**Kick-off: hand-pumped toilet for small cruising boats**

Owners of boats of 7 to 11 m want a sea toilet that needs no electricity and fits a cramped heads compartment. We will build 10,000 a year. Please design a manual marine toilet with its own pump, seat and lid.

**Space and connections**
- At most 560 mm wide, 580 mm deep and 390 mm high with everything shut and the pump at rest, its own hoses included.
- At most 7.5 kg.
- The boat supplies 19 mm bore inlet hose and 38 mm bore discharge hose, each with a seacock.
- It stands on a flat deck that can be reached only from above.

**Use**
- One full pump cycle removes at least 0.18 litre.
- At most 100 N at the hand, discharging against 2 m of head and drawing water up 1 m.
- The user can rinse, or empty the bowl without adding water. Rinsing wets the bowl all round.
- Solids of 25 mm pass from bowl to discharge hose.
- It carries a 130 kg person on the seat and a 90 kg person sitting on the shut lid, in a seaway.
- A hasty user puts 150 N on the pump.
- Lid and seat stay up by themselves with the boat tilted 10 degrees.

**Care**
- Salt water, urine and household cleaners, below deck and out of the sun.
- The owner can drain it for winter, so that frost breaks nothing.
- The inside can be reached with one screwdriver while the toilet stays fixed to the deck.

**Cost:** 80 euros for materials, bought parts and labour, tooling apart.

## Design

**How much pump a hand can push**

The pump decides height and comfort, so I start there. Each cycle has to bring in rinse water and remove waste. Two pumps would need two barrels, rods, pistons and sets of seals, which the 80 euro aim argues against. I use one piston with sea water above it and waste below. Pulling up draws waste from the bowl and sends the water above the piston to the rim. Pushing down expels the waste and refills the upper chamber.

To empty the bowl without rinsing, the inlet is held shut. The downstroke then pulls a vacuum above the piston, so an air valve must relieve it. A rinsing stroke with 1 m of lift sucks about 0.22 bar by my estimate, still to be tested. A valve set below that would draw air on every rinse. I set it at 0.3 bar.

The worst push is therefore 2 m of sea water (0.020 MPa) below the piston and 0.03 MPa of suction above it. I allow 15 to 20 N for seal friction and compare bores at 0.18 litre:

- 60 mm needs 64 mm of stroke, but 57 + 81 = 138 N before friction. It is out.
- 50 mm needs 92 mm of stroke, but 39 + 55 N plus friction makes 110 to 115 N. It is out too.
- 40 mm needs 143 mm of stroke. The knob then stands 371 mm high, and about 400 mm when vacuum left by emptying lifts it, which is over the limit.
- 45 mm needs 113 mm of stroke and 32 + 44 N plus friction, or 91 to 96 N.

I take 45 mm and lengthen the stroke to 125 mm. That moves 1,590 mm² x 125 mm = 0.199 litre, which leaves a tenth for what slips back past the flaps. To keep the knob low, the cylinder's neck stands only 12 mm above its top. The price is a short guide for the rod, 16 mm.

**Beside the bowl, on its own foot**

Behind the bowl, the user would have to reach round the raised lid to pump. At the right-hand side the knob is free and the whole toilet is 508 mm wide. The pump stands on its own base with two deck screws, so pumping forces go into the deck there and hardly load the housing. I size it for 200 N along the rod.

The bowl's 69 mm outlet drops into a sump. A pipe of 40 mm nominal bore runs through an elbow to the pump base, where a weighted rubber flap covers a 34 mm seat. The flap's brass weight is 40 mm across, so it bridges the seat and pressure can't push the rubber through. The flap's rim is also the gasket under the cylinder: 3 mm thick and clamped to 2.5 mm. Waste leaves through a four-lipped rubber valve, which unfolds for solids, and an elbow that can be swivelled toward the boat's hose before it is clamped.

The two water valves are flaps cut from one 2 mm neoprene sheet, which also seals the valve chest. A small lever turns a cam through 50 degrees. In one position the cam stands just past centre and presses the inlet flap shut; in the other it is clear.

**A light bowl inside a smooth shell**

Vitreous china cleans well, but the bowl has about 0.15 m² of wall. In 8 mm china that is about 2.8 kg, against 0.5 kg in 3.5 mm polypropylene. China would bring the toilet to about 8.4 kg, over the limit. Polypropylene also stands urine and cleaners.

The shell is widest 146 mm above the deck and narrows both ways. In one piece it would trap its moulding core, so I split it there with a tapered step joint. One front screw, driven from below the overhang, and a rear snap lock hold the top. Two ribs reach behind the lower lip, so that the wall carrying the lock can't give inward and unhook. With the top off, a driver reaches the four deck screws beside the bowl, leaning slightly at the front pair.

Rinse water enters the rim channel under a hood that turns it sideways. A skirt on the upper housing leaves a 1.5 mm slot over the channel's edge, narrow enough to make the water run round before it spills.

For a lurching boat I raise the sitters' loads to 1,500 N on the seat and 1,000 N on the lid. The lid has a ring rib that lands on the seat all round, so its crown spans only that ring and not the whole width of the shell. Somebody will stand on it one day, and one foot of a 130 kg user can bring a plain crown to yield, so ribs 40 mm apart both ways stiffen it inside the ring. The seat rests on the upper housing through two walls and 18 ribs.

**Materials and making**

At 10,000 a year, injection moulds pay. Housings, lid, seat and cylinder are ABS, for stiffness and a good surface. The pipes from bowl to pump, the valve cover and the discharge flange are glass-filled polypropylene, because screws load them; the discharge elbow is only clamped and is plain polypropylene. Small plastic pieces that slide or snap in are acetal. Walls are mostly 3.5 mm, with draft, and thick bosses are cored. The cylinder can't keep draft where the piston runs, so it is bored parallel after moulding.

Flaps and gaskets are die-cut, which costs little and needs only sensible webs. The lipped valve is moulded shut and then slit, so its lips touch at rest. The rod is turned brass and the knob is phenolic, moulded round a threaded insert. Screws, nuts, O-rings, rod seal, air valve, drain plug, hose and clips are bought. Most screws form their own threads in the plastic, which saves inserts.

**Putting it together**

Bowl base and elbow go into the lower housing as one unit. The pump base slides in from the right and is screwed to the elbow. The weighted flap follows, then the finished pump with piston, valves and discharge elbow. O-ring, bowl and flush hose come next. The top, with seat, lid and rim seal already on it, snaps on last and takes its front screw.

**Check against the brief**

*Size:* met with the knob down. It is 508 mm wide (560 allowed) and 353 mm high (390). Vacuum left by emptying can lift the knob to about 385 mm, but that rests on guessed friction; the lift must be measured, and the vacuum vented if it passes the limit. The housing is 481 mm deep, but the flush hose stands behind it and makes about 526 mm (580). *Mass:* met, at about 6.1 kg of 7.5. *Hoses:* met; the tails' shanks are 19 and 37.4 mm for bores of 19 and 38, with barbs slightly over the bore to grip.

*Volume:* not shown. The piston sweeps 0.199 litre against 0.18, but slip past the flaps must be measured, and the stroke lengthened if it exceeds 0.019 litre. *Hand force:* to be tested on a straight push, missed on a slanting one. I expect 80 to 85 N on rinse and 91 to 96 N on emptying, but seal friction and the air valve's true opening are guesses. The short guide, tightest at its lower end, also makes a slanting push costly: 5 N sideways on the raised knob presses the piston against the bore with about 33 N and the rod against its guide with about 38 N. At a friction of 0.2 that adds 14 N, which can take emptying to 105 to 110 N. The guide must become longer and tightest at its top, and the air valve open nearer to 0.22 bar; the test must include such a push. *Rinse or empty:* met by the selector, if it is turned to emptying before a rinse's last push. If it is turned after that push, the next pull still sends (1,590 - 113) mm² x 125 mm = 0.185 litre to the bowl, so the user's instructions must say when to turn it. *Wetting all round:* to be tested. *Solids:* the rigid passages are 30 mm or more; the rubber lips are to be tested.

*Seat load:* to be tested for a short load, missed for a lasting one on the front edge or the rear half alone. I estimate 27 and 23 MPa, against about 40 MPa for yield but only 21 MPa for creep. Seat and housing deck need thicker walls or more ribs, worked out to keep both under 21 MPa, at some cost in mass. None of the changes named in this list is in the model below yet, and it can't be released without them. *Lid:* expected to carry a sitter, to be tested. So is the 130 kg user standing on it on one foot. The foot lies across at least six of the crown's ribs, and its 1,275 N bends them by about 83 N m in all: 83,000 / (6 x 556 mm³) = 25 MPa, against about 40 MPa for yield.

*150 N on the pump:* met along the rod; 200 N on its 7.4 mm thread relief is 200 / 43 = 4.7 MPa, and brass yields above 100 MPa. Sideways it is missed. The three foot screws stand nearly in line, so I expect about 50 N fore or aft on the raised knob to unload one side of the gasket, and half that once the plastic has crept, until the screws are drawn up. About 100 N would bring the screw lugs to yield, and at 150 N the rod, by then tilted onto its guide's upper edge, would press the piston against the bore with about 550 N. The foot needs its screws spread well fore and aft but clear of the discharge port above, and the base needs a sole wider than its 32 mm, with lugs and deck screws worked out for 150 N from any side on the raised knob. To let screws and driver pass the housing, the pump must stand farther out, within the 52 mm of width still free.

*Tilt:* met. The seat's centre of mass lies about 10 degrees below the hinge's level, so opening 113 degrees carries it 12 to 13 degrees past upright, only 2 to 3 more than the tilt; the lid goes further.

*Salt water, urine and cleaners:* to be tested for the plastics, missed by the brass. Polypropylene and neoprene stand them, but strong cleaners can crack stressed ABS, and the cylinder is ABS; if it cracks, it needs another plastic. Sea water leaches zinc from brass and ammonia from urine can crack it, so the pump's brass parts must become 316 stainless steel.

*Frost:* to be tested. With the plug out after some emptying strokes, less than 10 mm of water stays in the waste pipe and on the piston, a puddle about 20 mm deep can stay on the base flap, and the valve chest can hold water up to its delivery port, about 47 mm deep; all have air above them. The flush hose hangs in a loop and keeps some water, but it is rubber, and emptying strokes blow air through it. The boat's hoses keep the intake tail and discharge elbow full, so they must come off for winter, or both pieces need drains.

*Deck fixing:* met from above, at a price: the pump's rear screw lies under the discharge port with about 70 mm of height, too little for a driver on a screw that still stands up, so the installer may have to take the cylinder off first. *Access:* met for the shell, where a stubby driver and a fingertip on the lock free the top; missed for the pump, whose 6.3 mm screws at foot and discharge port need a larger and longer driver. They must become 4.8 mm screws, as many as the load asks, far enough from the barrel for the stubby driver. The waste pipe is missed too: its hexagon-head flange screws need a spanner, and must become cross-head screws, set where the same driver can reach them past the elbow. *Cost:* not costed; quotes and labour times must be set against the 80 euros. The single piston, die-cut valves and thread-forming screws serve it.

design.py (build123d, millimetres) builds the pieces and their assembly, and ends with product, the parts list, where each made piece names the folder of its shop programs. Its other words: bodies: what moves as one, the first standing still; joins: how the copies of a body hold; joints: a tree, each at 0 in the pose drawn; after: joints that move first; holds_by: the pair that keeps a setting, or hand, or load; stops: copies that meet at the end of a range; order: each copy with the way it comes from, and how far; show: about six seconds of the product at work; stands: false if it is held, hung or bolted down; mounted: what a wall, door or bench holds; seat: steadied by a rider; limbs: a latch, tab or flap that bends as part of its piece; carries: the load of its use; yearly: how many are made in a year; spec: the ratings, loads, sizes and flows of such a product. Part 1 of 2:

FILE: design.py
from functools import cache
from math import cos, radians, sin, tan

from build123d import *


WALL, LID_WALL, DRAFT, SIDE_DRAFT = 3.5, 4.2, 1, 0.6
SLOPE = tan(radians(SIDE_DRAFT))

# Housings and lid. A row is a level outline: z, front y, rear y, half width at the front and at the rear corners.
CORNER, BOW = 45, 0.05
JOINT_Z, DECK_Z, SEAM = 146, 238, 1.5
UPPER_ROWS = [(JOINT_Z, -240, 241, 160, 199), (DECK_Z, -222, 233, 152, 196), (315, -194, 217, 133, 177)]
LOWER_ROWS = [(0, -118, 142, 136, 150), (45, -131, 180, 144, 167), (85, -153, 213, 151, 184), (110, -182, 229, 154, 192),
              (130, -216, 237, 157, 196), UPPER_ROWS[0]]
CROWN_R, CROWN_Y, CROWN_Z, EDGE_R = 3000, 250, 308, 10
LIP, LIP_H, LIP_LEAD, PLAY = 2, 3, 0.9, 0.5  # step joint, tapered so that it finds its place
FRONT_SCREW_Y, FRONT_HEAD_Z, FRONT_BOSS_Z = -211, 142, 196  # a stubby driver standing over the deck reaches the head
RIBS, RIB_PITCH, RIB_Z, REAR_RIBS = 7, 40, 205, (-140, -100, 100, 140)
LOCK_Y, LOCK_Z, LOCK_W, LOCK_H = 232.5, 166, 24, 19  # rear snap lock
CATCH_Y, KEEPER_X, KEEPER_Y, KEEPER_DROP = LOCK_Y + 1.8, 22, 237, 6  # that lock's ledge, and a rib on each side with a lead-in below the joint
DECK_HOLES = [(side * x, y) for side in (-1, 1) for x, y in ((130, -70), (142, 50))]  # with the top off, a driver passes beside the bowl
DECK_BOSS_D, DECK_BOSS_H, DECK_RIB_R = 15, 16, 32
HINGE_Y, HINGE_Z, PIN_D, PIN_NECK, OPEN = 186, 288, 12, 10, 113
BLOCK_X, NOTCH_Y, EAR_X, EAR_T, PIN_X, PIN_GRIP = 88, 157.5, 93, 5, 70.5, 28.5

# Seat and bowl; an oval is front y, rear y, half width
OPENING, RIM = (-168, 108, 122), (-194, 150, 148)
SEAT_EDGE, SEAT_H, SEAT_R, SEAT_CREST, SEAT_RIBS = (-212, 154, 180), 20, 14, 24, 18
LEDGE_Z, LEDGE_FALL, FLUSH_SLOT, RIM_Z, FOAM_T = 200, 2, 1.5, 230.5, 6
SKIRT_Z = LEDGE_Z + FLUSH_SLOT
RIM_WIDEST_Z = RIM_Z - 7  # the bowl's parting line and gate lie here, below the rim seal
BOWL_TOP = (-172, 112, 126)
BOWL_ROWS = [(73.3, (-56, 26, 41)), (88, (-95, 39, 60)), (105, (-131, 54, 84)), (130, (-157, 75, 107)),
             (160, (-168, 95, 120)), (LEDGE_Z - 1, BOWL_TOP)]
OUTLET_Y, OUTLET_D, OUTLET_Z, SUMP_Z = -15, 76, 60, 73
INLET_Y, INLET_Z, JET_X, JET_Z, HOSE_Z = 134, 172, -4.5, 214, 90
POST_R, POST_Z = 66, 68.5
POSTS = [(POST_R * cos(radians(a)), POST_R * sin(radians(a))) for a in (30, 150, 270)]

# Waste pipe
PIPE_Z, PIPE_D, PIPE_BORE = 35, 48, 40
FLANGE_D, BOLT_PITCH, THIN_FLANGE, THICK_FLANGE, FLANGE_SCREW_L = 52, 43, 5, 9, 19
BOLTS = [(x * BOLT_PITCH / 2, y * BOLT_PITCH / 2) for x in (-1, 1) for y in (-1, 1)]
SUMP_FACE, ELBOW_LONG = 61, 88
SHEET, SQUEEZED = 2, 1.7  # neoprene flush flaps and gaskets, free and clamped
FLAP_T, FLAP_CLAMPED = 3, 2.5

# Pump: x and y from its axis, z from the deck
PUMP_X, PUMP_Y = 251, 101
ELBOW_SHORT, BASE_FACE = PUMP_Y - OUTLET_Y - SUMP_FACE - SQUEEZED, ELBOW_LONG + SQUEEZED - PUMP_X
BASE_Z, BASE_END, PLUG_X, PLUG_D, PLUG_PITCH = 76.2, 28, 36, 26.44, 1.814  # G3/4
SOLE_X, SOLE_W, SOLE_L, SOLE_H, SOLE_HOLES = 10, 32, 100, 14.5, 74
FOOT_Z, FOOT_R, LUG_H, BOSS_H = BASE_Z + FLAP_CLAMPED, 35, 14, 16
FOOT_SCREWS = [(39, 0), (-36, 13), (-36, -13)]
SEAT_D, FLAP_D, WEIGHT_D, WEIGHT_T, RIVET_HOLE = 34, 40, 40, 3, 4.1  # base flap; its weight bridges the seat
BARREL_D, COLLAR_D, COLLAR_Z, TOP_Z, NECK_Z = 53, 63, 145, 303, 315
BORE, STROKE, BORED_Z, GLAND_Z, ROOF_Z = 45, 125, 288, 289.5, 299
FOOT_ROOM = 55.8  # the wider room under the piston, where the base flap swings
SEAL_D, SEAL_ROOM, RING_D = 20, 5.8, 24  # seats of the 12 x 20 x 5 rod seal and of its push-in ring
ROD_D, THREAD_D, THREAD_PITCH, RELIEF_D, RELIEF_L = 12, 9.525, 25.4 / 16, 7.4, 3  # 3/8-16 UNC
STOP_T, NUT_H, LOCK_NUT_H, HALF_H, BUMPER_T, INSERT_D, INSERT_L = 3.2, 5.8, 11.5, 6, 3, 14, 24
SHOULDER_Z = GLAND_Z - STROKE
PISTON_Z = SHOULDER_Z - STOP_T - NUT_H - HALF_H
KNOB_Z, KNOB_D, KNOB_H, KNOB_WIDEST = NECK_Z + BUMPER_T, 48, 35, 27
SHANK_L, LOW_THREAD_L, TOP_THREAD_L = KNOB_Z - SHOULDER_Z, 36, 20

# Valve chest and selector
CHEST_Z, CHEST_Y, CHEST_W, CHEST_FLANGE, CHEST_BOSS, COVER_W, COVER_T = 224, 54, 40, 9, 14.5, 58, 5.5
CHEST_H, CHEST_MID = TOP_Z - CHEST_Z, (TOP_Z + CHEST_Z) / 2
COVER_SCREWS = [(x, z) for x in (-23.5, 23.5) for z in (-33, 0, 33)]
VALVE_Y, VALVE_D, INLET_D, VALVE_W, VALVE_ROOM, PLATE_T = 18, 13, 15, 22, 29, 3  # the two flush valves
SHAFT_D, SHAFT_Y, SHAFT_Z, SHAFT_END = 6, 36, CHEST_MID - VALVE_Y, -9
BOSS_X, LEVER_X, LEVER_L, LEVER_R, THROW, STOP_R, STOP_L = 26, 37, 52, 8, 50, 26, 14
CAM_T, CAM_REACH, CAM_NOSE, CAM_LEAD, CAM_PIN_X, CAM_PIN_D = 5, 15.9, 5, 8, 9, 2
CAM_END = CHEST_W / 2 - 3 - (CHEST_Y - SHAFT_Y + 6) * SLOPE  # the wave washer draws the cam's hub against the chest's wall
BUTTON_Y = SHAFT_Y + (CAM_REACH - CAM_NOSE) * cos(radians(CAM_LEAD)) + CAM_NOSE
BUTTON_D, BUTTON_T, STEM_D, WAVE_H = 19, 2.5, 5, 0.6
# G1/8 air valve. It opens at 0.3 bar, so only against the shut inlet: a flush stroke sucks 0.22 bar at 1 m of lift
AIR_Y, AIR_Z, AIR_D, AIR_PITCH, AIR_L = 34, 280, 9.73, 0.907, 8
AIR_PORT = Plane((-BOSS_X, AIR_Y, AIR_Z), x_dir=(0, 1, 0), z_dir=(-1, 0, 0))
TAIL_D, TAIL_BORE, TAIL_L, BARB_D, BARB_L, HOSE_D, HOSE_BEND = 19, 13.5, 22, 20.5, 6, 25, 38  # for 3/4 in hose
CREST_L = BARB_L - 0.2  # a barb's cone and crest, on which the hose seals, are moulded without a seam
DOME_H, TAIL_Y = 16, 12
# The intake tail stands off the cover: it takes two clips, and leads the boat's hose straight down between housing and discharge elbow
INTAKE_H, INTAKE_BOSS, INTAKE_L, INTAKE_BORE, INTAKE_TILT = 20, 22, 46, 14.5, 19

# Discharge
PORT_Z, PORT_Y, PORT_T, PORT_D, PORT_EAR, PORT_BORE = 114, 39, 4.5, 58, 38, 37
JOKER_D, JOKER_RIM, JOKER_L, ELBOW_RIM, CLAMP_H = 51, 2.5, 32, 4, 16
JOKER_WALL, JOKER_LAND, SLIT_L, SLIT_W = 1.5, 2, 31, 0.05
JOKER_WEB, BEAD_D, BEAD_T = 2, 44, 3.5  # the valve's rim seals on a round bead, which follows the give of port and flange
OUTFALL_D, OUTFALL_Y, OUTFALL_L, SWIVEL = 38, 68, 62, 50  # for 1 1/2 in hose
GATE_FLAT = JOKER_D / 2 - 0.3  # a flat on the elbow's rim keeps the gate's vestige clear of the flange


def along_x(x=0, y=0, z=0):
    return Plane((x, y, z), x_dir=(0, 1, 0), z_dir=(1, 0, 0))


def along_y(x=0, y=0, z=0):
    return Plane((x, y, z), x_dir=(-1, 0, 0), z_dir=(0, 1, 0))


def turned(*points, on=Plane.XY):
    """What a half section (radius, height) sweeps about the plane's normal."""
    with BuildPart() as body:
        with BuildSketch(Plane.XZ):
            Polygon(*points, align=None)
        revolve()
    return on * body.part


def peg(d0, d1, start, end, on=Plane.XY):
    """A round bar along the plane's normal, d0 across at its start and d1 at its end."""
    return turned((0, start), (d0 / 2, start), (d1 / 2, end), (0, end), on=on)


def cup(d, top, bottom):
    """A drafted round body with a rounded bottom."""
    with BuildPart() as body:
        with BuildSketch(Plane.XZ):
            Polygon((0, bottom), (d / 2 - (top - bottom) * SLOPE, bottom), (d / 2, top), (0, top), align=None)
            fillet(vertices().group_by(Axis.Y)[0].sort_by(Axis.X)[-1], 0.44 * d)
        revolve()
    return body.part


def ridged(parting, across, up, reach):
    """A bar between two pairs of limits on a mould's parting plane, drafted toward both halves."""
    with BuildPart() as bar:
        with BuildSketch(parting):
            with Locations((across[0], up[0])):
                Rectangle(across[1] - across[0], up[1] - up[0], align=Align.MIN)
        extrude(amount=reach, both=True, taper=SIDE_DRAFT)
    return bar.part


def hull(*discs):
    """The outline round discs (x, y, radius) that are listed anticlockwise."""
    with BuildSketch() as shape:
        corners = []
        for (x0, y0, r0), (x1, y1, r1) in zip(discs, discs[1:] + discs[:1]):
            run = Vector(x1 - x0, y1 - y0)
            lean = (r0 - r1) / run.length
            out = run.normalized() * lean + Vector(run.Y, -run.X).normalized() * (1 - lean**2) ** 0.5
            corners.append((Vector(x0, y0) + out * r0, Vector(x1, y1) + out * r1))
        with BuildLine():
            for (start, end), (following, _) in zip(corners, corners[1:] + corners[:1]):
                Line(start, end)
                TangentArc(end, following, tangent=end - start)
        make_face()
    return shape.sketch


def outline(row, inset=0.0, lift=0.0):
    """A housing's level section: four bowed sides with round corners."""
    z, front, rear, narrow, wide = row
    near, far = front + 2 * BOW * narrow + inset, rear - 2 * BOW * wide - inset
    corners = [(inset - narrow, near), (narrow - inset, near), (wide - inset, far), (inset - wide, far)]
    with BuildSketch(Plane.XY.offset(z + lift)) as section:
        with BuildLine():
            for a, b, side in zip(corners, corners[1:] + corners[:1], (2 * narrow, rear - front, 2 * wide, rear - front)):
                SagittaArc(a, b, -BOW * side)
        make_face()
        fillet(vertices(), CORNER - inset)
    return section.sketch


def oval(size, z, grow=0.0):
    front, rear, half = size
    with BuildSketch(Plane.XY.offset(z)) as section:
        with Locations((0, (front + rear) / 2)):
            Ellipse((rear - front) / 2 + grow, half + grow, rotation=90)
    return section.sketch


def stadium(size, z, grow=0.0):
    """As an oval, but with round ends and straight sides."""
    front, rear, half = size
    with BuildSketch(Plane.XY.offset(z)) as section:
        with Locations((0, (front + rear) / 2)):
            SlotOverall(rear - front + 2 * grow, 2 * (half + grow), rotation=90)
    return section.sketch


def hose_tail(start, end, on):
    """A tail for 3/4 in hose: the clips sit behind the barb at its end."""
    r, barb = TAIL_D / 2, end - BARB_L
    return turned((0, start), (r, start), (r, barb), (BARB_D / 2, end - CREST_L), (BARB_D / 2, barb + 1), (r - 0.4, end), (0, end), on=on)


def drum(size, z0, grow0, z1, grow1):
    """An oval body from z0 to z1, which stands so far outside the oval at each end."""
    with BuildPart() as body:
        loft([oval(size, z0, grow0), oval(size, z1, grow1)])
    return body.part


# Housings, lid and seat
@cache
def upper_form(inset=0.0):
    """The form that upper housing and lid share, under a spherical crown."""
    with BuildPart() as form:
        loft([outline(row, inset) for row in UPPER_ROWS], ruled=True)
        with Locations((0, CROWN_Y, CROWN_Z - CROWN_R)):
            Sphere(CROWN_R - inset, rotation=(0, 90, 0), mode=Mode.INTERSECT)
        fillet(faces().filter_by(GeomType.SPHERE).edges(), EDGE_R - inset)
    return form.part


def below_seam(rise=0.0, reach=300):
    """All under the lid's seam, which curves up about the hinge at the rear."""
    r, z = HINGE_Z - DECK_Z - rise, DECK_Z + rise
    with BuildPart() as room:
        with BuildSketch(Plane.YZ):
            with BuildLine():
                Polyline((HINGE_Y + r, HINGE_Z), (reach, HINGE_Z), (reach, 0), (-reach, 0), (-reach, z), (HINGE_Y, z))
                CenterArc((HINGE_Y, HINGE_Z), r, -90, 90)
            make_face()
        extrude(amount=reach, both=True)
    return room.part


def hinge_block(grow=0.0):
    with BuildPart() as block:
        with BuildSketch(Plane.XY.offset(CROWN_Z)):
            with Locations((0, NOTCH_Y + SEAM - grow)):
                Rectangle(2 * (BLOCK_X + grow), 150, align=(Align.CENTER, Align.MIN))
        extrude(amount=DECK_Z - CROWN_Z - 10, taper=-SIDE_DRAFT)
    return block.part


@cache
def housing_form(inset=0.0):
    """The upper housing, solid: deck, rear lip and hinge block, whose nose is rounded for the lid's swing."""
    with BuildPart() as form:
        add(upper_form(inset))
        add(hinge_block(-inset) + below_seam(-inset), mode=Mode.INTERSECT)
        fillet(faces().filter_by(GeomType.SPHERE).edges().sort_by(Axis.Y)[0], 6 - inset)
    return form.part


def hinge_hole(pin=PIN_D):
    return peg(pin + 0.3, pin + 0.3, -EAR_X - 2 * EAR_T, EAR_X + 2 * EAR_T, along_x(0, HINGE_Y, HINGE_Z))


def step_joint(inset, height):
    """What the housings' step joint encloses."""
    with BuildPart() as plug:
        loft([outline(UPPER_ROWS[0], inset), outline(UPPER_ROWS[0], inset + LIP_LEAD, height)])
    return plug.part


def lock_slot():
    """The window in which a fingertip presses the rear lock."""
    with BuildPart() as slot:
        with BuildSketch(along_y(0, LOCK_Y, LOCK_Z - 0.3)):
            Rectangle(LOCK_W + 2, LOCK_H + 1, align=(Align.CENTER, Align.MIN))
        extrude(amount=60, taper=-DRAFT)
    return slot.part


def make_upper_housing():
    with BuildPart() as ribs:  # under the seat
        with BuildSketch(Plane.XY.offset(DECK_Z - 1)):
            with Locations((0, (RIM[0] + RIM[1]) / 2)):
                with GridLocations(0, RIB_PITCH, 1, RIBS):
                    Rectangle(500, 2.2)
        extrude(amount=RIB_Z + 2 - DECK_Z, taper=SIDE_DRAFT)
        with BuildSketch(Plane.XY.offset(HINGE_Z)):
            with Locations(*[(x, RIM[1] + 5) for x in REAR_RIBS]):
                Rectangle(3.3, 200)
        extrude(amount=RIB_Z + 2 - HINGE_Z, taper=SIDE_DRAFT)
        with BuildSketch(Plane.XY.offset(CROWN_Z)):  # second bearing of each hinge pin
            with Locations((PIN_X + 1.5, HINGE_Y), (-PIN_X - 1.5, HINGE_Y)):
                Rectangle(2.6, 80)
        extrude(amount=HINGE_Z - 14 - CROWN_Z, taper=SIDE_DRAFT)
        with BuildSketch(Plane.XY.offset(LOCK_Z)):  # the ledge that the lock's barb catches, with its ramp
            with Locations((0, CATCH_Y)):
                Rectangle(LOCK_W, 10, align=(Align.CENTER, Align.MIN))
        extrude(amount=-15, taper=12)
        add(housing_form(WALL / 2), mode=Mode.INTERSECT)
        add(drum(RIM, RIB_Z, 3.3, DECK_Z, 3.3), mode=Mode.SUBTRACT)
    step = LIP_H + 0.3
    with BuildPart() as keepers:  # they reach behind the lower housing's lip, so that its wall can't give inward and unhook the lock
        with BuildSketch(Plane.YZ):
            with Locations((KEEPER_Y, JOINT_Z)):
                Polygon((-5.5, -KEEPER_DROP), (-3, -KEEPER_DROP), (-0.2, 0), (-0.1, step), (1, step), (-6.5, DECK_Z - JOINT_Z), align=None)
        extrude(amount=2 * KEEPER_X, both=True)
        with BuildSketch(Plane.XY.offset(JOINT_Z - KEEPER_DROP)):
            with GridLocations(2 * KEEPER_X, 0, 2, 1):
                Rectangle(1.6, 600)
        extrude(amount=DECK_Z - JOINT_Z, taper=-SIDE_DRAFT, mode=Mode.INTERSECT)
    with BuildPart() as part:
        add(housing_form())
        add(housing_form(WALL), mode=Mode.SUBTRACT)
        add(ribs.part)
        add(step_joint(LIP - PLAY, step), mode=Mode.SUBTRACT)
        add(keepers.part)
        # rib that centres the bowl, the skirt that closes the rim channel but for its slot, and the opening
        add(drum(RIM, RIB_Z, 4.5, DECK_Z - 1, 4.9) - drum(RIM, RIB_Z, 2.5, DECK_Z - 1, 2.1))
        add(drum(OPENING, SKIRT_Z, 2.2, DECK_Z - 1, WALL))
        add(drum(OPENING, SKIRT_Z, -0.5, DECK_Z + 1, 0.5), mode=Mode.SUBTRACT)
        with BuildSketch(Plane.XY.offset(DECK_Z)):  # two lugs in the seat's arch keep it from sliding sideways
            with Locations((0, (OPENING[0] + OPENING[1]) / 2)):
                with GridLocations(2 * (SEAT_EDGE[2] - 6.8), 0, 2, 1):
                    SlotOverall(32, WALL, rotation=90)
        extrude(amount=5, taper=DRAFT)
        with Locations((0, FRONT_SCREW_Y)):
            add(peg(9.6, 10.5, FRONT_BOSS_Z, DECK_Z - 1))
            add(peg(3.9, 3.2, FRONT_BOSS_Z, DECK_Z - WALL), mode=Mode.SUBTRACT)
        add([hinge_hole(), lock_slot()], mode=Mode.SUBTRACT)
    return part.part


@cache
def lower_form(inset=0.0):
    """The lower housing, solid. Inside, the rows are lifted too and the nose is drawn back, which keeps the flaring wall even."""
    z, front, *rest = LOWER_ROWS[-1]
    rows = LOWER_ROWS[:-1] + [(z, front + inset, *rest)]
    lifts = [inset] + [0.7 * inset] * (len(rows) - 2) + [0]
    insets = [inset] * 2 + [0.8 * inset] * (len(rows) - 3) + [inset]
    with BuildPart() as form:
        loft([outline(*row) for row in zip(rows, insets, lifts)])
    return form.part


def lower_mouth(inset):
    return lower_form(inset).faces().sort_by(Axis.Z)[-1]


def windows():
    """The lower housing's openings for the waste pipe and for the flush hose."""
    with BuildPart() as pipe:
        with BuildSketch(along_x(100, PUMP_Y, PIPE_Z + 5)):
            RectangleRounded(72, 66, 22)
        extrude(amount=200, taper=-DRAFT)
    return pipe.part, peg(HOSE_D + 7, HOSE_D + 12, 170, 300, along_y(z=HOSE_Z))


def hollows():
    """The cores in the lower housing's three posts and front screw tube, and the notch under the lock's barb."""
    with BuildPart() as notch:
        with BuildSketch(Plane.XY.offset(LOCK_Z)):
            with Locations((0, LOCK_Y + 1.4)):
                Rectangle(LOCK_W + 6, 20, align=(Align.CENTER, Align.MIN))
        extrude(amount=-70, taper=-SIDE_DRAFT)
    posts = [Pos(x, OUTLET_Y + y) * peg(12, 6, 0, POST_Z - 21) for x, y in POSTS]
    return [notch.part, *posts, Pos(0, FRONT_SCREW_Y) * peg(13.2, 12, 100, FRONT_HEAD_Z)]


def ear_slab():
    """The drafted slab that the bowl base's three ears are cut from."""
    return ridged(Plane.YZ, (-120, 120), (POST_Z, SUMP_Z + 40), 120)


def deck_boss():
    """A deck screw's boss, with a star of ribs that ties it to wall and floor."""
    with BuildPart() as boss:
        with BuildSketch(Plane.XY.offset(1)):
            with PolarLocations(0, 3, angular_range=180):
                Rectangle(2 * DECK_RIB_R, 2.8)
        extrude(amount=DECK_BOSS_H, taper=DRAFT)
        add(peg(2 * DECK_RIB_R + 4, DECK_BOSS_D + 14, 1, DECK_BOSS_H - 1), mode=Mode.INTERSECT)
        add(peg(DECK_BOSS_D + 0.5, DECK_BOSS_D, 1, DECK_BOSS_H))
    return boss.part

def make_lower_housing():
    with BuildPart() as inside:  # the rear lock's tongue with its press pad, posts, screw tube and deck bosses
        with BuildSketch(Plane.YZ):
            with Locations((LOCK_Y, LOCK_Z)):
                Polygon((-3, -56), (2, -56), (2, 0), (5, 0), (4.4, LOCK_H - 4), (2, LOCK_H), (0.6, LOCK_H), (-1.3, 0), align=None)
        extrude(amount=LOCK_W, both=True)
        with BuildSketch(Plane.XY.offset(LOCK_Z + LOCK_H)):
            Rectangle(LOCK_W, 600)
        extrude(amount=-80, taper=-DRAFT, mode=Mode.INTERSECT)
        with Locations(*[(x, OUTLET_Y + y) for x, y in POSTS]):
            add(peg(18, 10, 1, SUMP_Z))
            add(peg(3.5, 3.9, POST_Z - 18, SUMP_Z), mode=Mode.SUBTRACT)
        add(ear_slab(), mode=Mode.SUBTRACT)
        with Locations((0, FRONT_SCREW_Y)):
            add([peg(19, 17.5, 100, FRONT_HEAD_Z + WALL), peg(13, 11.5, FRONT_HEAD_Z, FRONT_BOSS_Z)])
            add(peg(5.2, 6.2, FRONT_HEAD_Z, FRONT_BOSS_Z), mode=Mode.SUBTRACT)
        with Locations(*DECK_HOLES):
            add(deck_boss())
        add(lower_form(WALL / 2) + extrude(lower_mouth(WALL / 2), 100, mode=Mode.PRIVATE), mode=Mode.INTERSECT)
    with BuildPart() as part:
        add([lower_form(), step_joint(LIP, LIP_H)])
        add(lower_form(WALL), mode=Mode.SUBTRACT)
        extrude(lower_mouth(WALL), LIP_H, mode=Mode.SUBTRACT)
        add(inside.part)
        add([*hollows(), *windows()], mode=Mode.SUBTRACT)
        with Locations(*DECK_HOLES):
            add(peg(7, 7.4, 0, DECK_BOSS_H), mode=Mode.SUBTRACT)
    return part.part


def make_lid():
    with BuildPart() as grid:  # ribs that stiffen the crown inside the ring, for someone who stands on it; they clear the seat
        for spacing, size in (((0, RIB_PITCH, 1, RIBS), (400, 2.8)), ((RIB_PITCH, 0, RIBS, 1), (2.8, 400))):
            with BuildSketch(Plane.XY.offset(CROWN_Z)):
                with Locations((0, (OPENING[0] + OPENING[1]) / 2)):
                    with GridLocations(*spacing):
                        Rectangle(*size)
            extrude(amount=DECK_Z + SEAT_H + 2 - CROWN_Z, taper=SIDE_DRAFT)
        extrude(stadium(OPENING, DECK_Z, SEAT_CREST), 100, mode=Mode.INTERSECT)
    with BuildPart() as ribs:
        # a ring that rests on the seat all round, and bears someone who sits on the shut lid
        extrude(stadium(OPENING, DECK_Z + SEAT_H, SEAT_CREST + 1), 50, taper=-SIDE_DRAFT)
        extrude(stadium(OPENING, DECK_Z + SEAT_H, SEAT_CREST - 1), 50, taper=SIDE_DRAFT, mode=Mode.SUBTRACT)
        with BuildSketch(Plane.XY.offset(CROWN_Z)):  # hinge cheeks, and a rib behind the edge that stops the open lid
            with Locations((0, NOTCH_Y + 15)):
                with GridLocations(2 * (BLOCK_X + SEAM) + WALL + 0.3, 0, 2, 1):
                    Rectangle(WALL + 0.3, 120)
            with Locations((0, NOTCH_Y - 6)):
                Rectangle(2 * (BLOCK_X + SEAM) + WALL, 2.6)
        extrude(amount=HINGE_Z - 14 - CROWN_Z, taper=SIDE_DRAFT)
        add(grid.part)
        add(upper_form(WALL / 2), mode=Mode.INTERSECT)
    with BuildPart() as part:
        add(upper_form())
        add(upper_form(LID_WALL), mode=Mode.SUBTRACT)
        add(ribs.part)
        add([below_seam(SEAM), hinge_block(SEAM), hinge_hole()], mode=Mode.SUBTRACT)
    return part.part

@cache
def seat_form(inset=0.0):
    """The seat, solid: an arch with a flat crown, narrow at the front and wide at the sides."""
    with BuildPart() as ring:
        extrude(stadium(SEAT_EDGE, DECK_Z, -inset), SEAT_H - inset, taper=3)
        extrude(stadium(OPENING, DECK_Z, 2 + inset), SEAT_H - inset, taper=-3, mode=Mode.SUBTRACT)
        fillet(faces().sort_by(Axis.Z)[-1].edges(), SEAT_R - inset)
    return ring.part


def arm_plane():
    """The inner face of the seat's hinge arm, which leans by the draft."""
    return along_x(EAR_X, 0, DECK_Z).rotated((0, DRAFT, 0))


def make_seat():
    with BuildPart() as arm:
        with BuildSketch(arm_plane()):
            knee = (130, 43, 10)  # the arm is cranked to clear the open lid
            add([hull((103, 8.5, 8), knee), hull(knee, (HINGE_Y, HINGE_Z - DECK_Z, 11))])
        extrude(amount=EAR_T, taper=DRAFT)
    with BuildPart() as ribs:  # they stand on the upper housing and tie the arch's two walls
        with BuildSketch(Plane.XY.offset(DECK_Z)):
            with Locations((0, (SEAT_EDGE[0] + SEAT_EDGE[1]) / 2)):
                with PolarLocations(OPENING[2] + SEAT_CREST, SEAT_RIBS, 90):
                    Rectangle(90, 1.8)
        extrude(amount=SEAT_H, taper=-SIDE_DRAFT)
        add(seat_form(WALL / 2), mode=Mode.INTERSECT)
    with BuildPart() as part:
        add([seat_form(), arm.part, arm.part.mirror(Plane.YZ)])
        add([seat_form(WALL), hinge_hole(PIN_NECK)], mode=Mode.SUBTRACT)
        add(ribs.part)
    return part.part


def make_hinge_pin():
    """Its shank lies in the block's two walls and carries the lid; its slit neck snaps through the seat's arm."""
    r, n, shoulder = PIN_D / 2, PIN_NECK / 2, PIN_GRIP - EAR_T - 0.4
    with BuildPart() as part:
        add(turned((n - 2, -2.5), (r + 2.5, -2.5), (r + 2.5, -0.1), (r, 0), (r, shoulder - 0.1), (n, shoulder), (n, PIN_GRIP), (n + 0.6, PIN_GRIP + 0.02),
                   (n + 0.6, PIN_GRIP + 0.6), (n - 0.7, PIN_GRIP + 4), (n - 2.3, PIN_GRIP + 4)))
        with Locations((0, 0, PIN_GRIP)):
            Box(2.4, 2 * PIN_D, 17, mode=Mode.SUBTRACT)
        with Locations((0, n + 1, PIN_GRIP - 0.5), (0, -n - 1, PIN_GRIP - 0.5)):  # flats let the barbs pass the hole
            Box(2 * PIN_D, 5, 5, align=(Align.CENTER, Align.CENTER, Align.MIN), mode=Mode.SUBTRACT)
    return part.part


# Bowl and waste pipe
@cache
def bowl_form(inset=0.0):
    """The bowl's funnel, solid."""
    with BuildPart() as form:
        loft([oval(size, z + 0.8 * inset, -0.85 * inset) for z, size in BOWL_ROWS])
    return form.part


def rim_channel(inset=0.0):
    """The bowl's rim, solid. Its floor falls toward the funnel, so that it drains."""
    z = LEDGE_Z - WALL + inset
    with BuildPart() as form:
        loft([oval(BOWL_TOP, z - 0.3, -4 - inset), oval(RIM, z + LEDGE_FALL, -0.6 - inset),
              oval(RIM, RIM_WIDEST_Z, -0.9 * inset), oval(RIM, RIM_Z, -0.15 - 0.8 * inset)], ruled=True)
    return form.part


def jet_hood(wall=0.0):
    """The hood over the inlet, solid. Its flat side is open, and sends the flush water along the rim so that it swirls."""
    back, top = TAIL_BORE / 2 + 1 + wall, JET_Z + wall
    with BuildPart() as hood:
        with BuildSketch(Plane.XZ):
            Polygon((JET_X, LEDGE_Z - 2), (back, LEDGE_Z - 2), (back, top), (JET_X + (top - LEDGE_Z + 2) * tan(radians(3)), top), align=None)
            fillet(vertices().group_by(Axis.Y)[-1].sort_by(Axis.X)[-1], 10 + wall)
        extrude(amount=TAIL_D, both=True)
        add(peg(TAIL_BORE + 2 * wall, TAIL_BORE + 2 * wall - 0.5, LEDGE_Z - 2, top), mode=Mode.INTERSECT)
    return Pos(0, INLET_Y) * hood.part


def bowl_bores():
    """The outlet, and the inlet up into its hood."""
    return [Pos(0, OUTLET_Y) * peg(OUTLET_D - 2 * WALL, OUTLET_D - 2 * WALL + 0.6, OUTLET_Z, SUMP_Z + 6),
            Pos(0, INLET_Y) * peg(TAIL_BORE + 0.7, TAIL_BORE, INLET_Z, LEDGE_Z - 2) + jet_hood()]


def make_bowl():
    with BuildPart() as part:
        add([bowl_form(), rim_channel()])
        with Locations((0, OUTLET_Y)):
            r = OUTLET_D / 2  # the spigot has a lead-in for the O-ring
            add(turned((0, OUTLET_Z), (r - 0.9, OUTLET_Z), (r - 0.1, OUTLET_Z + 2), (r + 0.05, SUMP_Z + 2), (0, SUMP_Z + 2)))
        add(rim_channel(WALL), mode=Mode.SUBTRACT)
        add([hose_tail(INLET_Z - LEDGE_Z, 0, Plane((0, INLET_Y, INLET_Z), z_dir=(0, 0, -1))), jet_hood(2.5)])
        add([bowl_form(WALL), *bowl_bores()], mode=Mode.SUBTRACT)
    return part.part


def make_rim_seal():
    """Self-adhesive closed-cell foam, soft enough for one screw and the rear lock to squeeze it by a third."""
    with BuildPart() as part:
        extrude(oval(RIM, 0, 2) - oval(RIM, 0, -6), FOAM_T)
    return part.part


def flange_outline():
    with BuildSketch() as shape:
        Circle(FLANGE_D / 2)
        for angle in (45, -45):
            SlotCenterToCenter(BOLT_PITCH * 2**0.5, FLANGE_D - BOLT_PITCH, rotation=angle)
    return shape.sketch


def flange_slab(thickness):
    """All from a flange's drafted back on past its face, which is z = 0; the mould opens along x."""
    return ridged(Plane.YZ, (-90, 90), (-thickness, 90), 90)


def flange(thickness, hole):
    with BuildPart() as plate:
        extrude(flange_outline(), -thickness, taper=-DRAFT)
        add(flange_slab(thickness), mode=Mode.INTERSECT)
        with Locations(*BOLTS):
            add(peg(hole, hole - 0.2, 0, -thickness), mode=Mode.SUBTRACT)
        with PolarLocations(FLANGE_D / 2 - 0.8, 4, 45):  # coring
            add(peg(2.6, 2.4, 0, 2.5 - thickness), mode=Mode.SUBTRACT)
    return plate.part


SUMP_END = along_y(0, SUMP_FACE, PIPE_Z)
ELBOW_ENDS = [Plane((0, -ELBOW_SHORT, 0), x_dir=(0, 0, 1), z_dir=(0, -1, 0)), Plane((ELBOW_LONG, 0, 0), x_dir=(0, 0, 1), z_dir=(1, 0, 0))]
BASE_PIPE_END = Plane((BASE_FACE, 0, PIPE_Z), x_dir=(0, 1, 0), z_dir=(-1, 0, 0))


def sump_rooms():
    """The socket with the sump under it, and the outlet."""
    r = OUTLET_D / 2
    socket = turned((0, OUTLET_Z), (r + 0.2, OUTLET_Z), (r + 0.3, SUMP_Z - 4.3), (r + 3.2, SUMP_Z - 4.3), (r + 3.3, SUMP_Z), (0, SUMP_Z))
    return socket + cup(OUTLET_D - 2 * WALL, OUTLET_Z, PIPE_Z - PIPE_BORE / 2 - 1), peg(PIPE_BORE, PIPE_BORE - 1.3, 0, -SUMP_FACE, SUMP_END)


def make_bowl_base():
    r = OUTLET_D / 2
    with BuildPart() as part:
        with BuildSketch(Plane.XY.offset(SUMP_Z)):
            add(hull(*[(x, y, 12) for x, y in POSTS]))
        extrude(amount=POST_Z - SUMP_Z, taper=-DRAFT)
        add(ear_slab(), mode=Mode.INTERSECT)
        with Locations(*POSTS):
            add(peg(5.4, 5.6, POST_Z, SUMP_Z), mode=Mode.SUBTRACT)
        add(cup(OUTLET_D + 1, OUTLET_Z, PIPE_Z - PIPE_BORE / 2 - 5))
        add(turned((0, OUTLET_Z - 5), (r, OUTLET_Z - 5), (r + 3.6, OUTLET_Z - 2), (r + 3.6, SUMP_Z - 10), (r + 6.5, SUMP_Z - 7), (r + 6.5, SUMP_Z - 1), (0, SUMP_Z - 1)))
        add(peg(PIPE_D, PIPE_D - 1.3, -1, -SUMP_FACE, SUMP_END))
        add(SUMP_END * flange(THICK_FLANGE, 3.4))
        add(sump_rooms(), mode=Mode.SUBTRACT)
    return part.part


def elbow_rooms():
    return Rot(90, 0, 0) * cup(PIPE_BORE, ELBOW_SHORT, -19.5), peg(PIPE_BORE - 3, PIPE_BORE, 0, ELBOW_LONG, along_x())


def make_waste_elbow():
    with BuildPart() as part:
        add(cup(PIPE_D, ELBOW_SHORT - 1, -23.5), rotation=(90, 0, 0))
        add(peg(PIPE_D - 3, PIPE_D, 0, ELBOW_LONG - 1, along_x()))
        add([end * flange(THIN_FLANGE, 4.8) for end in ELBOW_ENDS])
        add(elbow_rooms(), mode=Mode.SUBTRACT)
    return part.part


def make_flange_gasket():
    with BuildPart() as part:
        with BuildSketch():
            add(flange_outline())
            Circle(PIPE_BORE / 2, mode=Mode.SUBTRACT)
            with Locations(*BOLTS):
                Circle(2.15, mode=Mode.SUBTRACT)
        extrude(amount=SHEET)
    return part.part


# Pump
def foot_outline():
    outer, rear, front = [(x, y, 8) for x, y in FOOT_SCREWS]
    return hull(outer, (0, 0, FOOT_R), rear, (rear[0] - 0.5, 0, 8), front, (0, 0, FOOT_R))


def base_rooms():
    """The pump base's pipe and the riser to the flap's seat."""
    r = PIPE_BORE / 2
    pipe = turned((0, BASE_FACE), (r + 0.5, BASE_FACE), (r - 0.8, -22), (r - 1.6, BASE_END - 4), (0, BASE_END - 4), on=along_x(z=PIPE_Z))
    return pipe, peg(SEAT_D - 1, SEAT_D, PIPE_Z, BASE_Z)


def make_pump_base(plug_hole=(PLUG_D, PLUG_D)):
    r, outer_x, inner_x = PIPE_D / 2, FOOT_SCREWS[0][0], FOOT_SCREWS[1][0]
    with BuildPart() as top:  # flange with its screw bosses
        add(ridged(Plane.XZ, (-60, 60), (BASE_Z - 5.5, BASE_Z + 5), 40))
        add(ridged(Plane.XZ, (inner_x - 6, inner_x + 6), (BASE_Z - BOSS_H, BASE_Z), 19))
        add(ridged(Plane.XZ, (outer_x - 6, outer_x + 6), (BASE_Z - BOSS_H, BASE_Z), 6))
        add(ridged(Plane.XZ, (0, outer_x - 5), (PIPE_Z + 17, BASE_Z - 1), 2))  # web from the outer boss to riser, pipe and drain boss
        add(ridged(Plane.XZ, (inner_x - 6, inner_x - 3), (PIPE_Z + 12, BASE_Z), 19))  # web from the inner bosses to the pipe
        extrude(foot_outline(), BASE_Z, mode=Mode.INTERSECT)
        with Locations(*FOOT_SCREWS):
            add(peg(5, 5.3, BASE_Z - BOSS_H, BASE_Z), mode=Mode.SUBTRACT)
        with BuildSketch(Plane.XY.offset(BASE_Z)):  # coring
            with Locations((inner_x - 0.5, 0)):
                RectangleRounded(7, 15, 2)
        extrude(amount=3 - BOSS_H, taper=DRAFT, mode=Mode.SUBTRACT)
    with BuildPart() as gusset:
        add(ridged(Plane.XZ, (BASE_END - 7, BASE_END - 3.5), (0, BASE_Z), SOLE_L / 2))
        with BuildSketch(Plane.YZ):
            Polygon((4 - SOLE_L / 2, SOLE_H - 2), (SOLE_L / 2 - 4, SOLE_H - 2), (20, PIPE_Z + 6), (-20, PIPE_Z + 6), align=None)
        extrude(amount=BASE_END, mode=Mode.INTERSECT)
    with BuildPart() as part:
        add(ridged(Plane.XZ, (SOLE_X - SOLE_W / 2, SOLE_X + SOLE_W / 2), (-5, SOLE_H), SOLE_L))
        with BuildSketch(Plane.XY.shift_origin((SOLE_X, 0))):
            RectangleRounded(SOLE_W + 1, SOLE_L, 8)
        extrude(amount=SOLE_H, mode=Mode.INTERSECT)
        add(ridged(Plane.XZ, (SOLE_X - SOLE_W / 2 + 0.5, BASE_END - 4), (SOLE_H - 1, PIPE_Z), 12.5))  # saddle under the pipe
        add([top.part, gusset.part, BASE_PIPE_END * flange(THICK_FLANGE, 3.4)])
        add(turned((0, BASE_FACE + 1), (r + 0.5, BASE_FACE + 1), (r - 1, BASE_END - 1.5), (r - 2.5, BASE_END), (17.5, BASE_END), (17.2, PLUG_X), (0, PLUG_X), on=along_x(z=PIPE_Z)))
        add(peg(SEAT_D + 7, SEAT_D + 8, PIPE_Z, BASE_Z - 1))
        with BuildSketch(Plane.XY.shift_origin((SOLE_X, 0))):  # the sole is hollow round its two deck holes
            RectangleRounded(SOLE_W - 8, SOLE_L - 7, 4)
            with GridLocations(0, SOLE_HOLES, 1, 2):
                Circle(6.3, mode=Mode.SUBTRACT)
        extrude(amount=SOLE_H - 3.2, taper=DRAFT, mode=Mode.SUBTRACT)
        with BuildSketch(Plane.XY.shift_origin((SOLE_X, 0))):
            RectangleRounded(SOLE_W - 9, 21, 2)
        extrude(amount=SOLE_H - 1.2, taper=DRAFT, mode=Mode.SUBTRACT)
        with Locations((SOLE_X, SOLE_HOLES / 2), (SOLE_X, -SOLE_HOLES / 2)):
            add(peg(7.1, 6.8, 0, SOLE_H), mode=Mode.SUBTRACT)
        add([*base_rooms(), peg(*plug_hole, BASE_END - 4, PLUG_X, along_x(z=PIPE_Z))], mode=Mode.SUBTRACT)
    return part.part


def make_base_flap():
    with BuildPart() as part:
        with BuildSketch():
            add(foot_outline())
            Circle(FOOT_R - 6.3, mode=Mode.SUBTRACT)
            Circle(FLAP_D / 2)
            Rectangle(FOOT_R - 3, FLAP_D / 2, align=(Align.MAX, Align.CENTER))  # hinge strap
            Circle(RIVET_HOLE / 2 - 0.25, mode=Mode.SUBTRACT)  # tight on the rivet
            with Locations(*FOOT_SCREWS):
                Circle(3.25, mode=Mode.SUBTRACT)
        extrude(amount=FLAP_T)
    return part.part


def ring(outside, hole, thickness):
    with BuildPart() as part:
        with BuildSketch():
            Circle(outside / 2)
            Circle(hole / 2, mode=Mode.SUBTRACT)
        extrude(amount=thickness)
    return part.part


def make_flap_weight():
    return ring(WEIGHT_D, RIVET_HOLE, WEIGHT_T)


def port_outline():
    return hull((PORT_EAR, 0, 8), (0, 0, PORT_D / 2), (-PORT_EAR, 0, 8), (0, 0, PORT_D / 2))


def barrel_room(bored=True):
    """The cylinder's inside. It is moulded with draft, then bored parallel.
    The lip seal's seat has a lead-in; its ring bites in a wider step, so that changing the seal leaves the seat unharmed."""
    r, seal, lock, shoulder = BORE / 2, SEAL_D / 2, RING_D / 2, ROOF_Z - SEAL_ROOM
    wall = [(r, COLLAR_Z), (r, BORED_Z), (r - 1.4, BORED_Z)] if bored else [(r - 0.15, COLLAR_Z + 0.5), (r - 1.4, BORED_Z)]
    gland = [(lock + 3, ROOF_Z), (lock + 2.8, GLAND_Z), (lock + 0.05, GLAND_Z), (lock, shoulder), (seal + 0.6, shoulder), (seal, shoulder + 1.2), (seal, ROOF_Z)]
    return turned((0, FOOT_Z), (FOOT_ROOM / 2, FOOT_Z), (FOOT_ROOM / 2 - 0.7, COLLAR_Z - 7), (r + 0.9, COLLAR_Z - 2.5), *wall, (r - 1.6, ROOF_Z), *gland, (0, ROOF_Z))


def chest_room():
    """The valve chest's inside, with a ledge and a post for the valve seat, the window to the barrel and a saddle for the selector shaft."""
    with BuildPart() as room:
        with BuildSketch(along_y(0, CHEST_Y, CHEST_MID)):
            Rectangle(CHEST_W - 6, CHEST_H - 8)
        extrude(amount=10 - CHEST_Y, taper=SIDE_DRAFT)
        add(peg(BARREL_D, BARREL_D, CHEST_Z, TOP_Z), mode=Mode.SUBTRACT)
        with BuildSketch(along_y(0, CHEST_Y, CHEST_MID)):
            Rectangle(CHEST_W - 3, CHEST_H - 6)
        extrude(amount=-PLATE_T)
        with BuildSketch(along_y(0, CHEST_Y - PLATE_T, CHEST_MID)):
            Rectangle(8, 2.6)
        extrude(amount=-25, taper=-DRAFT, mode=Mode.SUBTRACT)
        with BuildSketch(along_y(0, BARREL_D / 2 + 1, (BORED_Z + ROOF_Z) / 2 - 2)):  # it starts above the piston's highest place
            Rectangle(24, ROOF_Z - BORED_Z + 2.5)
        extrude(amount=-12, taper=DRAFT)
        with BuildSketch(along_y(SHAFT_END + 2.5, SHAFT_Y + 2, SHAFT_Z)):
            Rectangle(3, 13)
        extrude(amount=-14, taper=-DRAFT, mode=Mode.SUBTRACT)
        add(peg(SHAFT_D + 0.2, SHAFT_D + 0.2, SHAFT_END - 1, 0, along_x(0, SHAFT_Y, SHAFT_Z)))
        with BuildSketch(along_y(SHAFT_END / 2 - 0.5, SHAFT_Y, SHAFT_Z)):
            Rectangle(1 - SHAFT_END, SHAFT_D + 0.2)
        extrude(amount=3)
    return room.part


def lug_cores():
    """The foot's screw holes, and the pockets that core its lugs from below."""
    with BuildPart() as cores:
        with BuildSketch(Plane.XY.offset(FOOT_Z)):
            for x, y in FOOT_SCREWS:
                SlotCenterPoint((x / 2, y), (x, y), 9.4)
            Circle(COLLAR_D / 2 + 0.5, mode=Mode.SUBTRACT)
        extrude(amount=LUG_H - 4, taper=DRAFT)
        with Locations(*FOOT_SCREWS):
            add(peg(7, 6.7, FOOT_Z + 1, FOOT_Z + LUG_H))
    return cores.part

def make_cylinder(bored=True, air_hole=(AIR_D, AIR_D)):
    r = COVER_W / 2
    with BuildPart() as foot:
        add(ridged(Plane.YZ, (-40, 40), (0, FOOT_Z + 5), 50))
        add([ridged(Plane.YZ, (y - 8, y + 8), (0, FOOT_Z + LUG_H), 50) & Pos(x, y, FOOT_Z) * Box(30, 18, 30) for x, y in FOOT_SCREWS])
        with BuildSketch(Plane.XY.offset(FOOT_Z)):
            add(foot_outline())
        extrude(amount=LUG_H, mode=Mode.INTERSECT)
        add(lug_cores(), mode=Mode.SUBTRACT)
    with BuildPart() as gussets:  # they carry the port's ears, above and below each screw head
        add([ridged(Plane.YZ, (0, PORT_Y - 1), (z - 1.6, z + 1.6), PORT_EAR) for z in (PORT_Z - 8, PORT_Z + 8)])
        with BuildSketch():
            Polygon((-r + 2, 12), (r - 2, 12), (PORT_EAR - 1, PORT_Y - 3), (1 - PORT_EAR, PORT_Y - 3), align=None)
        extrude(amount=COLLAR_Z, mode=Mode.INTERSECT)
    with BuildPart() as port:
        with BuildSketch(along_y(0, PORT_Y, PORT_Z)):
            add(port_outline())
            with GridLocations(2 * PORT_EAR, 0, 2, 1):
                Circle(3.4, mode=Mode.SUBTRACT)
        extrude(amount=-PORT_T)
        add(along_y(0, PORT_Y, PORT_Z) * flange_slab(PORT_T), mode=Mode.INTERSECT)
        add([gussets.part, peg(PORT_BORE + 7, PORT_BORE + 8, 0, PORT_Y, along_y(z=PORT_Z))])
    with BuildPart() as chest:
        add(ridged(Plane.YZ, (0, CHEST_Y + 5), (CHEST_Z, TOP_Z + 5), CHEST_W / 2))
        add(ridged(Plane.YZ, (CHEST_Y - CHEST_FLANGE, CHEST_Y + 5), (CHEST_Z, TOP_Z + 5), r))
        add(ridged(Plane.YZ, (0, CHEST_Y + 5), (ROOF_Z, TOP_Z + 5), r))
        add([ridged(Plane.YZ, (CHEST_Y - CHEST_BOSS, CHEST_Y), (CHEST_MID + z - 4, CHEST_MID + z + 4), r - 0.5) for x, z in COVER_SCREWS if x > 0])
        for angle, side in ((0, 1), (THROW, -1)):  # the lever's two stops, which stand on flange and barrel
            with BuildSketch(along_x(LEVER_X + 2, SHAFT_Y, SHAFT_Z).rotated((angle, 0, 0))):
                with Locations((side * (SHAFT_D + STOP_L) / 2, STOP_R)):
                    SlotOverall(STOP_L, 3.6)
            extrude(amount=CHEST_W / 2 - LEVER_X - 3, taper=-SIDE_DRAFT)
        Box(2 * BARREL_D, 2 * CHEST_Y, 2 * TOP_Z, mode=Mode.INTERSECT)
        add([peg(3.9, 3.7, 0, -CHEST_BOSS, along_y(x, CHEST_Y, CHEST_MID + z)) for x, z in COVER_SCREWS], mode=Mode.SUBTRACT)
        with BuildSketch(along_y(0, CHEST_Y, CHEST_MID)):  # coring between the screws
            with Locations(*[(x, z / 2) for x, z in COVER_SCREWS if z]):
                SlotOverall(25, 3.6, rotation=90)
        extrude(amount=3 - CHEST_FLANGE, taper=DRAFT, mode=Mode.SUBTRACT)
        add(peg(16.5, 16, CHEST_W / 2 - 1, BOSS_X, along_x(0, SHAFT_Y, SHAFT_Z)))
        add(peg(18.4, 18, CHEST_W / 2 - BOSS_X - 1, 0, AIR_PORT))
    with BuildPart() as part:
        add(turned((0, FOOT_Z), (COLLAR_D / 2, FOOT_Z), (COLLAR_D / 2 - 0.7, COLLAR_Z - 5), (BARREL_D / 2, COLLAR_Z + 2), (BARREL_D / 2, TOP_Z), (10.3, TOP_Z), (9.7, NECK_Z), (0, NECK_Z)))
        add([foot.part, port.part, chest.part])
        add([barrel_room(bored), chest_room(), peg(PORT_BORE - 1, PORT_BORE, 0, PORT_Y, along_y(z=PORT_Z))], mode=Mode.SUBTRACT)
        add([peg(ROD_D + 0.25, ROD_D + 0.9, ROOF_Z, NECK_Z), peg(*air_hole, -AIR_L - 2, 0, AIR_PORT)], mode=Mode.SUBTRACT)
        add(turned((0, 10), (SHAFT_D / 2 + 0.1, 10), (SHAFT_D / 2 + 0.15, BOSS_X - 5.5), (4.5, BOSS_X - 5.5), (4.55, BOSS_X), (0, BOSS_X), on=along_x(0, SHAFT_Y, SHAFT_Z)), mode=Mode.SUBTRACT)
    return part.part


def make_label():
    with BuildPart() as part:
        with BuildSketch():
            RectangleRounded(COVER_W - 6, 38, 2)
        extrude(amount=0.5)
    return part.part


def rod_end(length):
    """Half section of a threaded end, from the shank out: lead-in for the seal, relief, thread, chamfer."""
    r, t, n = ROD_D / 2, THREAD_D / 2, RELIEF_D / 2
    return [(r, -1.5), (r - 0.5, 0), (n, 0), (n, RELIEF_L), (t, RELIEF_L), (t, length - 1.1), (t - 1.1, length), (0, length)]


def make_piston_rod():
    return turned(*[(r, -z) for r, z in rod_end(LOW_THREAD_L)[::-1]], *[(r, SHANK_L + z) for r, z in rod_end(TOP_THREAD_L)])


def make_piston_half():
    """Two of these, face to face, leave the O-ring's groove between their rims."""
    step, groove = HALF_H / 2, BORE / 2 - 4.4
    return turned((THREAD_D / 2 + 0.2, 0), (8, 0), (8.3, step), (groove - 3.1, step), (groove - 2.8, 0), (groove, 0), (groove, step),
                  (BORE / 2 - 0.25, step), (BORE / 2 - 0.25, HALF_H - 0.6), (BORE / 2 - 0.6, HALF_H), (THREAD_D / 2 + 0.1, HALF_H))

def make_knob():
    r = KNOB_D / 2
    with BuildPart() as part:
        with BuildSketch(Plane.XZ):
            with BuildLine():
                Polyline((0, KNOB_H), (0, INSERT_L), (INSERT_D / 2 - 1, INSERT_L), (INSERT_D / 2 - 1, 0), (12.3, 0), (12.5, 3.5))
                RadiusArc((12.5, 3.5), (r, KNOB_WIDEST), -34)
                JernArc((r, KNOB_WIDEST), (0, 1), 6.5, 83)
                TangentArc((0, KNOB_H), edges().sort_by(Axis.Y)[-1] @ 1, tangent=(1, 0))
            make_face()
        revolve()
        add(make_knob_insert(), mode=Mode.SUBTRACT)
    return part.part


def make_selector_lever():
    with BuildPart() as part:
        with BuildLine() as path:
            FilletPolyline((SHAFT_END, 0, 0), (LEVER_X, 0, 0), (LEVER_X, 0, LEVER_L), radius=LEVER_R)
        with BuildSketch(along_x(SHAFT_END)):
            Circle(SHAFT_D / 2)
        sweep(path=path.line)
        chamfer([*faces().sort_by(Axis.X)[0].edges(), *faces().sort_by(Axis.Z)[-1].edges()], 0.5)
        add(peg(CAM_PIN_D, CAM_PIN_D, -SHAFT_D, SHAFT_D, along_y(CAM_PIN_X)), mode=Mode.SUBTRACT)
    return part.part


def make_cam():
    """The lobe leads the pin hole, so that on dry it stands past centre."""
    with BuildPart() as part:
        with BuildSketch(Plane.XY.offset(-CAM_T / 2)):
            add(hull((0, 0, 6.1), (CAM_REACH - CAM_NOSE, 0, CAM_NOSE)), rotation=-CAM_LEAD)
        extrude(amount=CAM_T, taper=SIDE_DRAFT)
        add(peg(11.8, 11.4, 0, CAM_END))
        add([peg(SHAFT_D + 0.25, SHAFT_D + 0.12, -CAM_T / 2, 2), peg(SHAFT_D + 0.12, SHAFT_D + 0.4, 2, CAM_END),
             peg(CAM_PIN_D, CAM_PIN_D, -7, 7, along_x(z=CAM_PIN_X))], mode=Mode.SUBTRACT)
    return part.part


def make_flap_button():
    """It is buttoned into the inlet flap, and spreads the cam's thrust round the port's rim."""
    r, n, top = BUTTON_D / 2, STEM_D / 2, BUTTON_T + SQUEEZED
    return turned((0, 0), (r, 0.1), (r, BUTTON_T), (n, BUTTON_T + 0.07), (n, top), (n + 0.6, top + 0.02), (n + 0.6, top + 0.5), (n - 0.8, top + 2), (0, top + 2.05))


def make_valve_seat():
    with BuildPart() as part:
        with BuildSketch():
            RectangleRounded(CHEST_W - 3.4, CHEST_H - 6.4, 1)
            with Locations((0, VALVE_Y)):
                Circle(VALVE_D / 2, mode=Mode.SUBTRACT)
            with Locations((0, -VALVE_Y)):
                RectangleRounded(VALVE_ROOM, VALVE_ROOM, 2, mode=Mode.SUBTRACT)
        extrude(amount=PLATE_T)
    return part.part


def make_double_flap():
    with BuildPart() as part:
        with BuildSketch():
            RectangleRounded(COVER_W, CHEST_H, 2)
            with Locations((0, VALVE_Y + VALVE_W / 2), (0, VALVE_W / 2 - VALVE_Y)):  # each flap hangs from its top edge
                Rectangle(VALVE_W + 6.4, VALVE_W + 3.2, align=(Align.CENTER, Align.MAX), mode=Mode.SUBTRACT)
                Rectangle(VALVE_W, VALVE_W, align=(Align.CENTER, Align.MAX))
            with Locations(*COVER_SCREWS):
                Circle(2.4, mode=Mode.SUBTRACT)
            with Locations((0, -VALVE_Y)):
                Circle(STEM_D / 2 - 0.2, mode=Mode.SUBTRACT)
        extrude(amount=SHEET)
    return part.part


INTAKE = Plane.XZ.rotated((0, 0, INTAKE_TILT))
INTAKE.origin = (0, -VALVE_Y, INTAKE_H)


def intake_riser(d):
    """A domed riser from the inlet port to the intake tail."""
    return Pos(0, -VALVE_Y) * Rot(180, 0, 0) * cup(d, 0, -INTAKE_H - d / 2)


def cover_rooms():
    """The delivery flap's pocket with its hose tail, the inlet port, and the intake tail's bore."""
    with BuildPart() as delivery:
        with BuildSketch(Plane.XY.shift_origin((0, VALVE_Y))):
            RectangleRounded(VALVE_ROOM, VALVE_ROOM, 2)
        extrude(amount=DOME_H - WALL, taper=DRAFT)
        with Locations((0, TAIL_Y)):
            add(peg(TAIL_BORE + 0.8, TAIL_BORE, 0, DOME_H + TAIL_L))
    return delivery.part, intake_riser(INLET_D), peg(INTAKE_BORE - 0.3, INTAKE_BORE + 0.6, 0, INTAKE_L, INTAKE)


def make_valve_cover():
    with BuildPart() as part:
        with BuildSketch():
            RectangleRounded(COVER_W, CHEST_H, 2)
        extrude(amount=COVER_T, taper=DRAFT)
        with BuildSketch(Plane.XY.shift_origin((0, VALVE_Y))):
            RectangleRounded(VALVE_ROOM + 2 * WALL, VALVE_ROOM + 2 * WALL, 5)
        dome = extrude(amount=DOME_H, taper=DRAFT, mode=Mode.PRIVATE)
        add(dome.fillet(3, dome.faces().sort_by(Axis.Z)[-1].edges()))
        add([intake_riser(INTAKE_BOSS), hose_tail(0, INTAKE_L, INTAKE), hose_tail(-3, TAIL_L, Plane((0, TAIL_Y, DOME_H)))])
        add(cover_rooms(), mode=Mode.SUBTRACT)
        with Locations(*COVER_SCREWS):
            add(peg(5.3, 5.1, 0, COVER_T), mode=Mode.SUBTRACT)
    return part.part


def duckbill(inset=0.0):
    """The joker valve's body, solid: a tube that folds into four lips, laid crosswise. Inside, it stops short of the lips' land."""
    r, lip, land = PORT_BORE / 2 - 1 - inset, JOKER_WALL + 0.15 - inset, JOKER_L - JOKER_LAND
    with BuildPart() as body:
        for plane in (Plane.YZ, Plane.XZ):
            with BuildSketch(plane):
                Polygon((-lip - 13, 0), (lip + 13, 0), (lip, land), (-lip, land), align=None)
                if not inset:
                    with Locations((0, land)):
                        Trapezoid(2 * lip, JOKER_LAND, 88, align=(Align.CENTER, Align.MIN))
            extrude(amount=PORT_BORE, both=True)
        add(peg(2 * r, 2 * r - 0.8, 0, JOKER_L), mode=Mode.INTERSECT)
    return body.part


def make_joker_valve(slit=True):
    """It is moulded shut and then slit with a knife, so its lips touch at rest. They unfold to the tube's bore, 31."""
    with BuildPart() as part:
        add([peg(JOKER_D, JOKER_D, 0, JOKER_WEB), duckbill()])
        with Locations((0, 0, JOKER_WEB / 2)):
            Torus(BEAD_D / 2, BEAD_T / 2)
        add(duckbill(JOKER_WALL), mode=Mode.SUBTRACT)
        if slit:
            with Locations((0, 0, JOKER_L)):
                for angle in (0, 90):
                    Box(SLIT_L, SLIT_W, 2 * JOKER_LAND + 1, rotation=(0, 0, angle), mode=Mode.SUBTRACT)
    return part.part
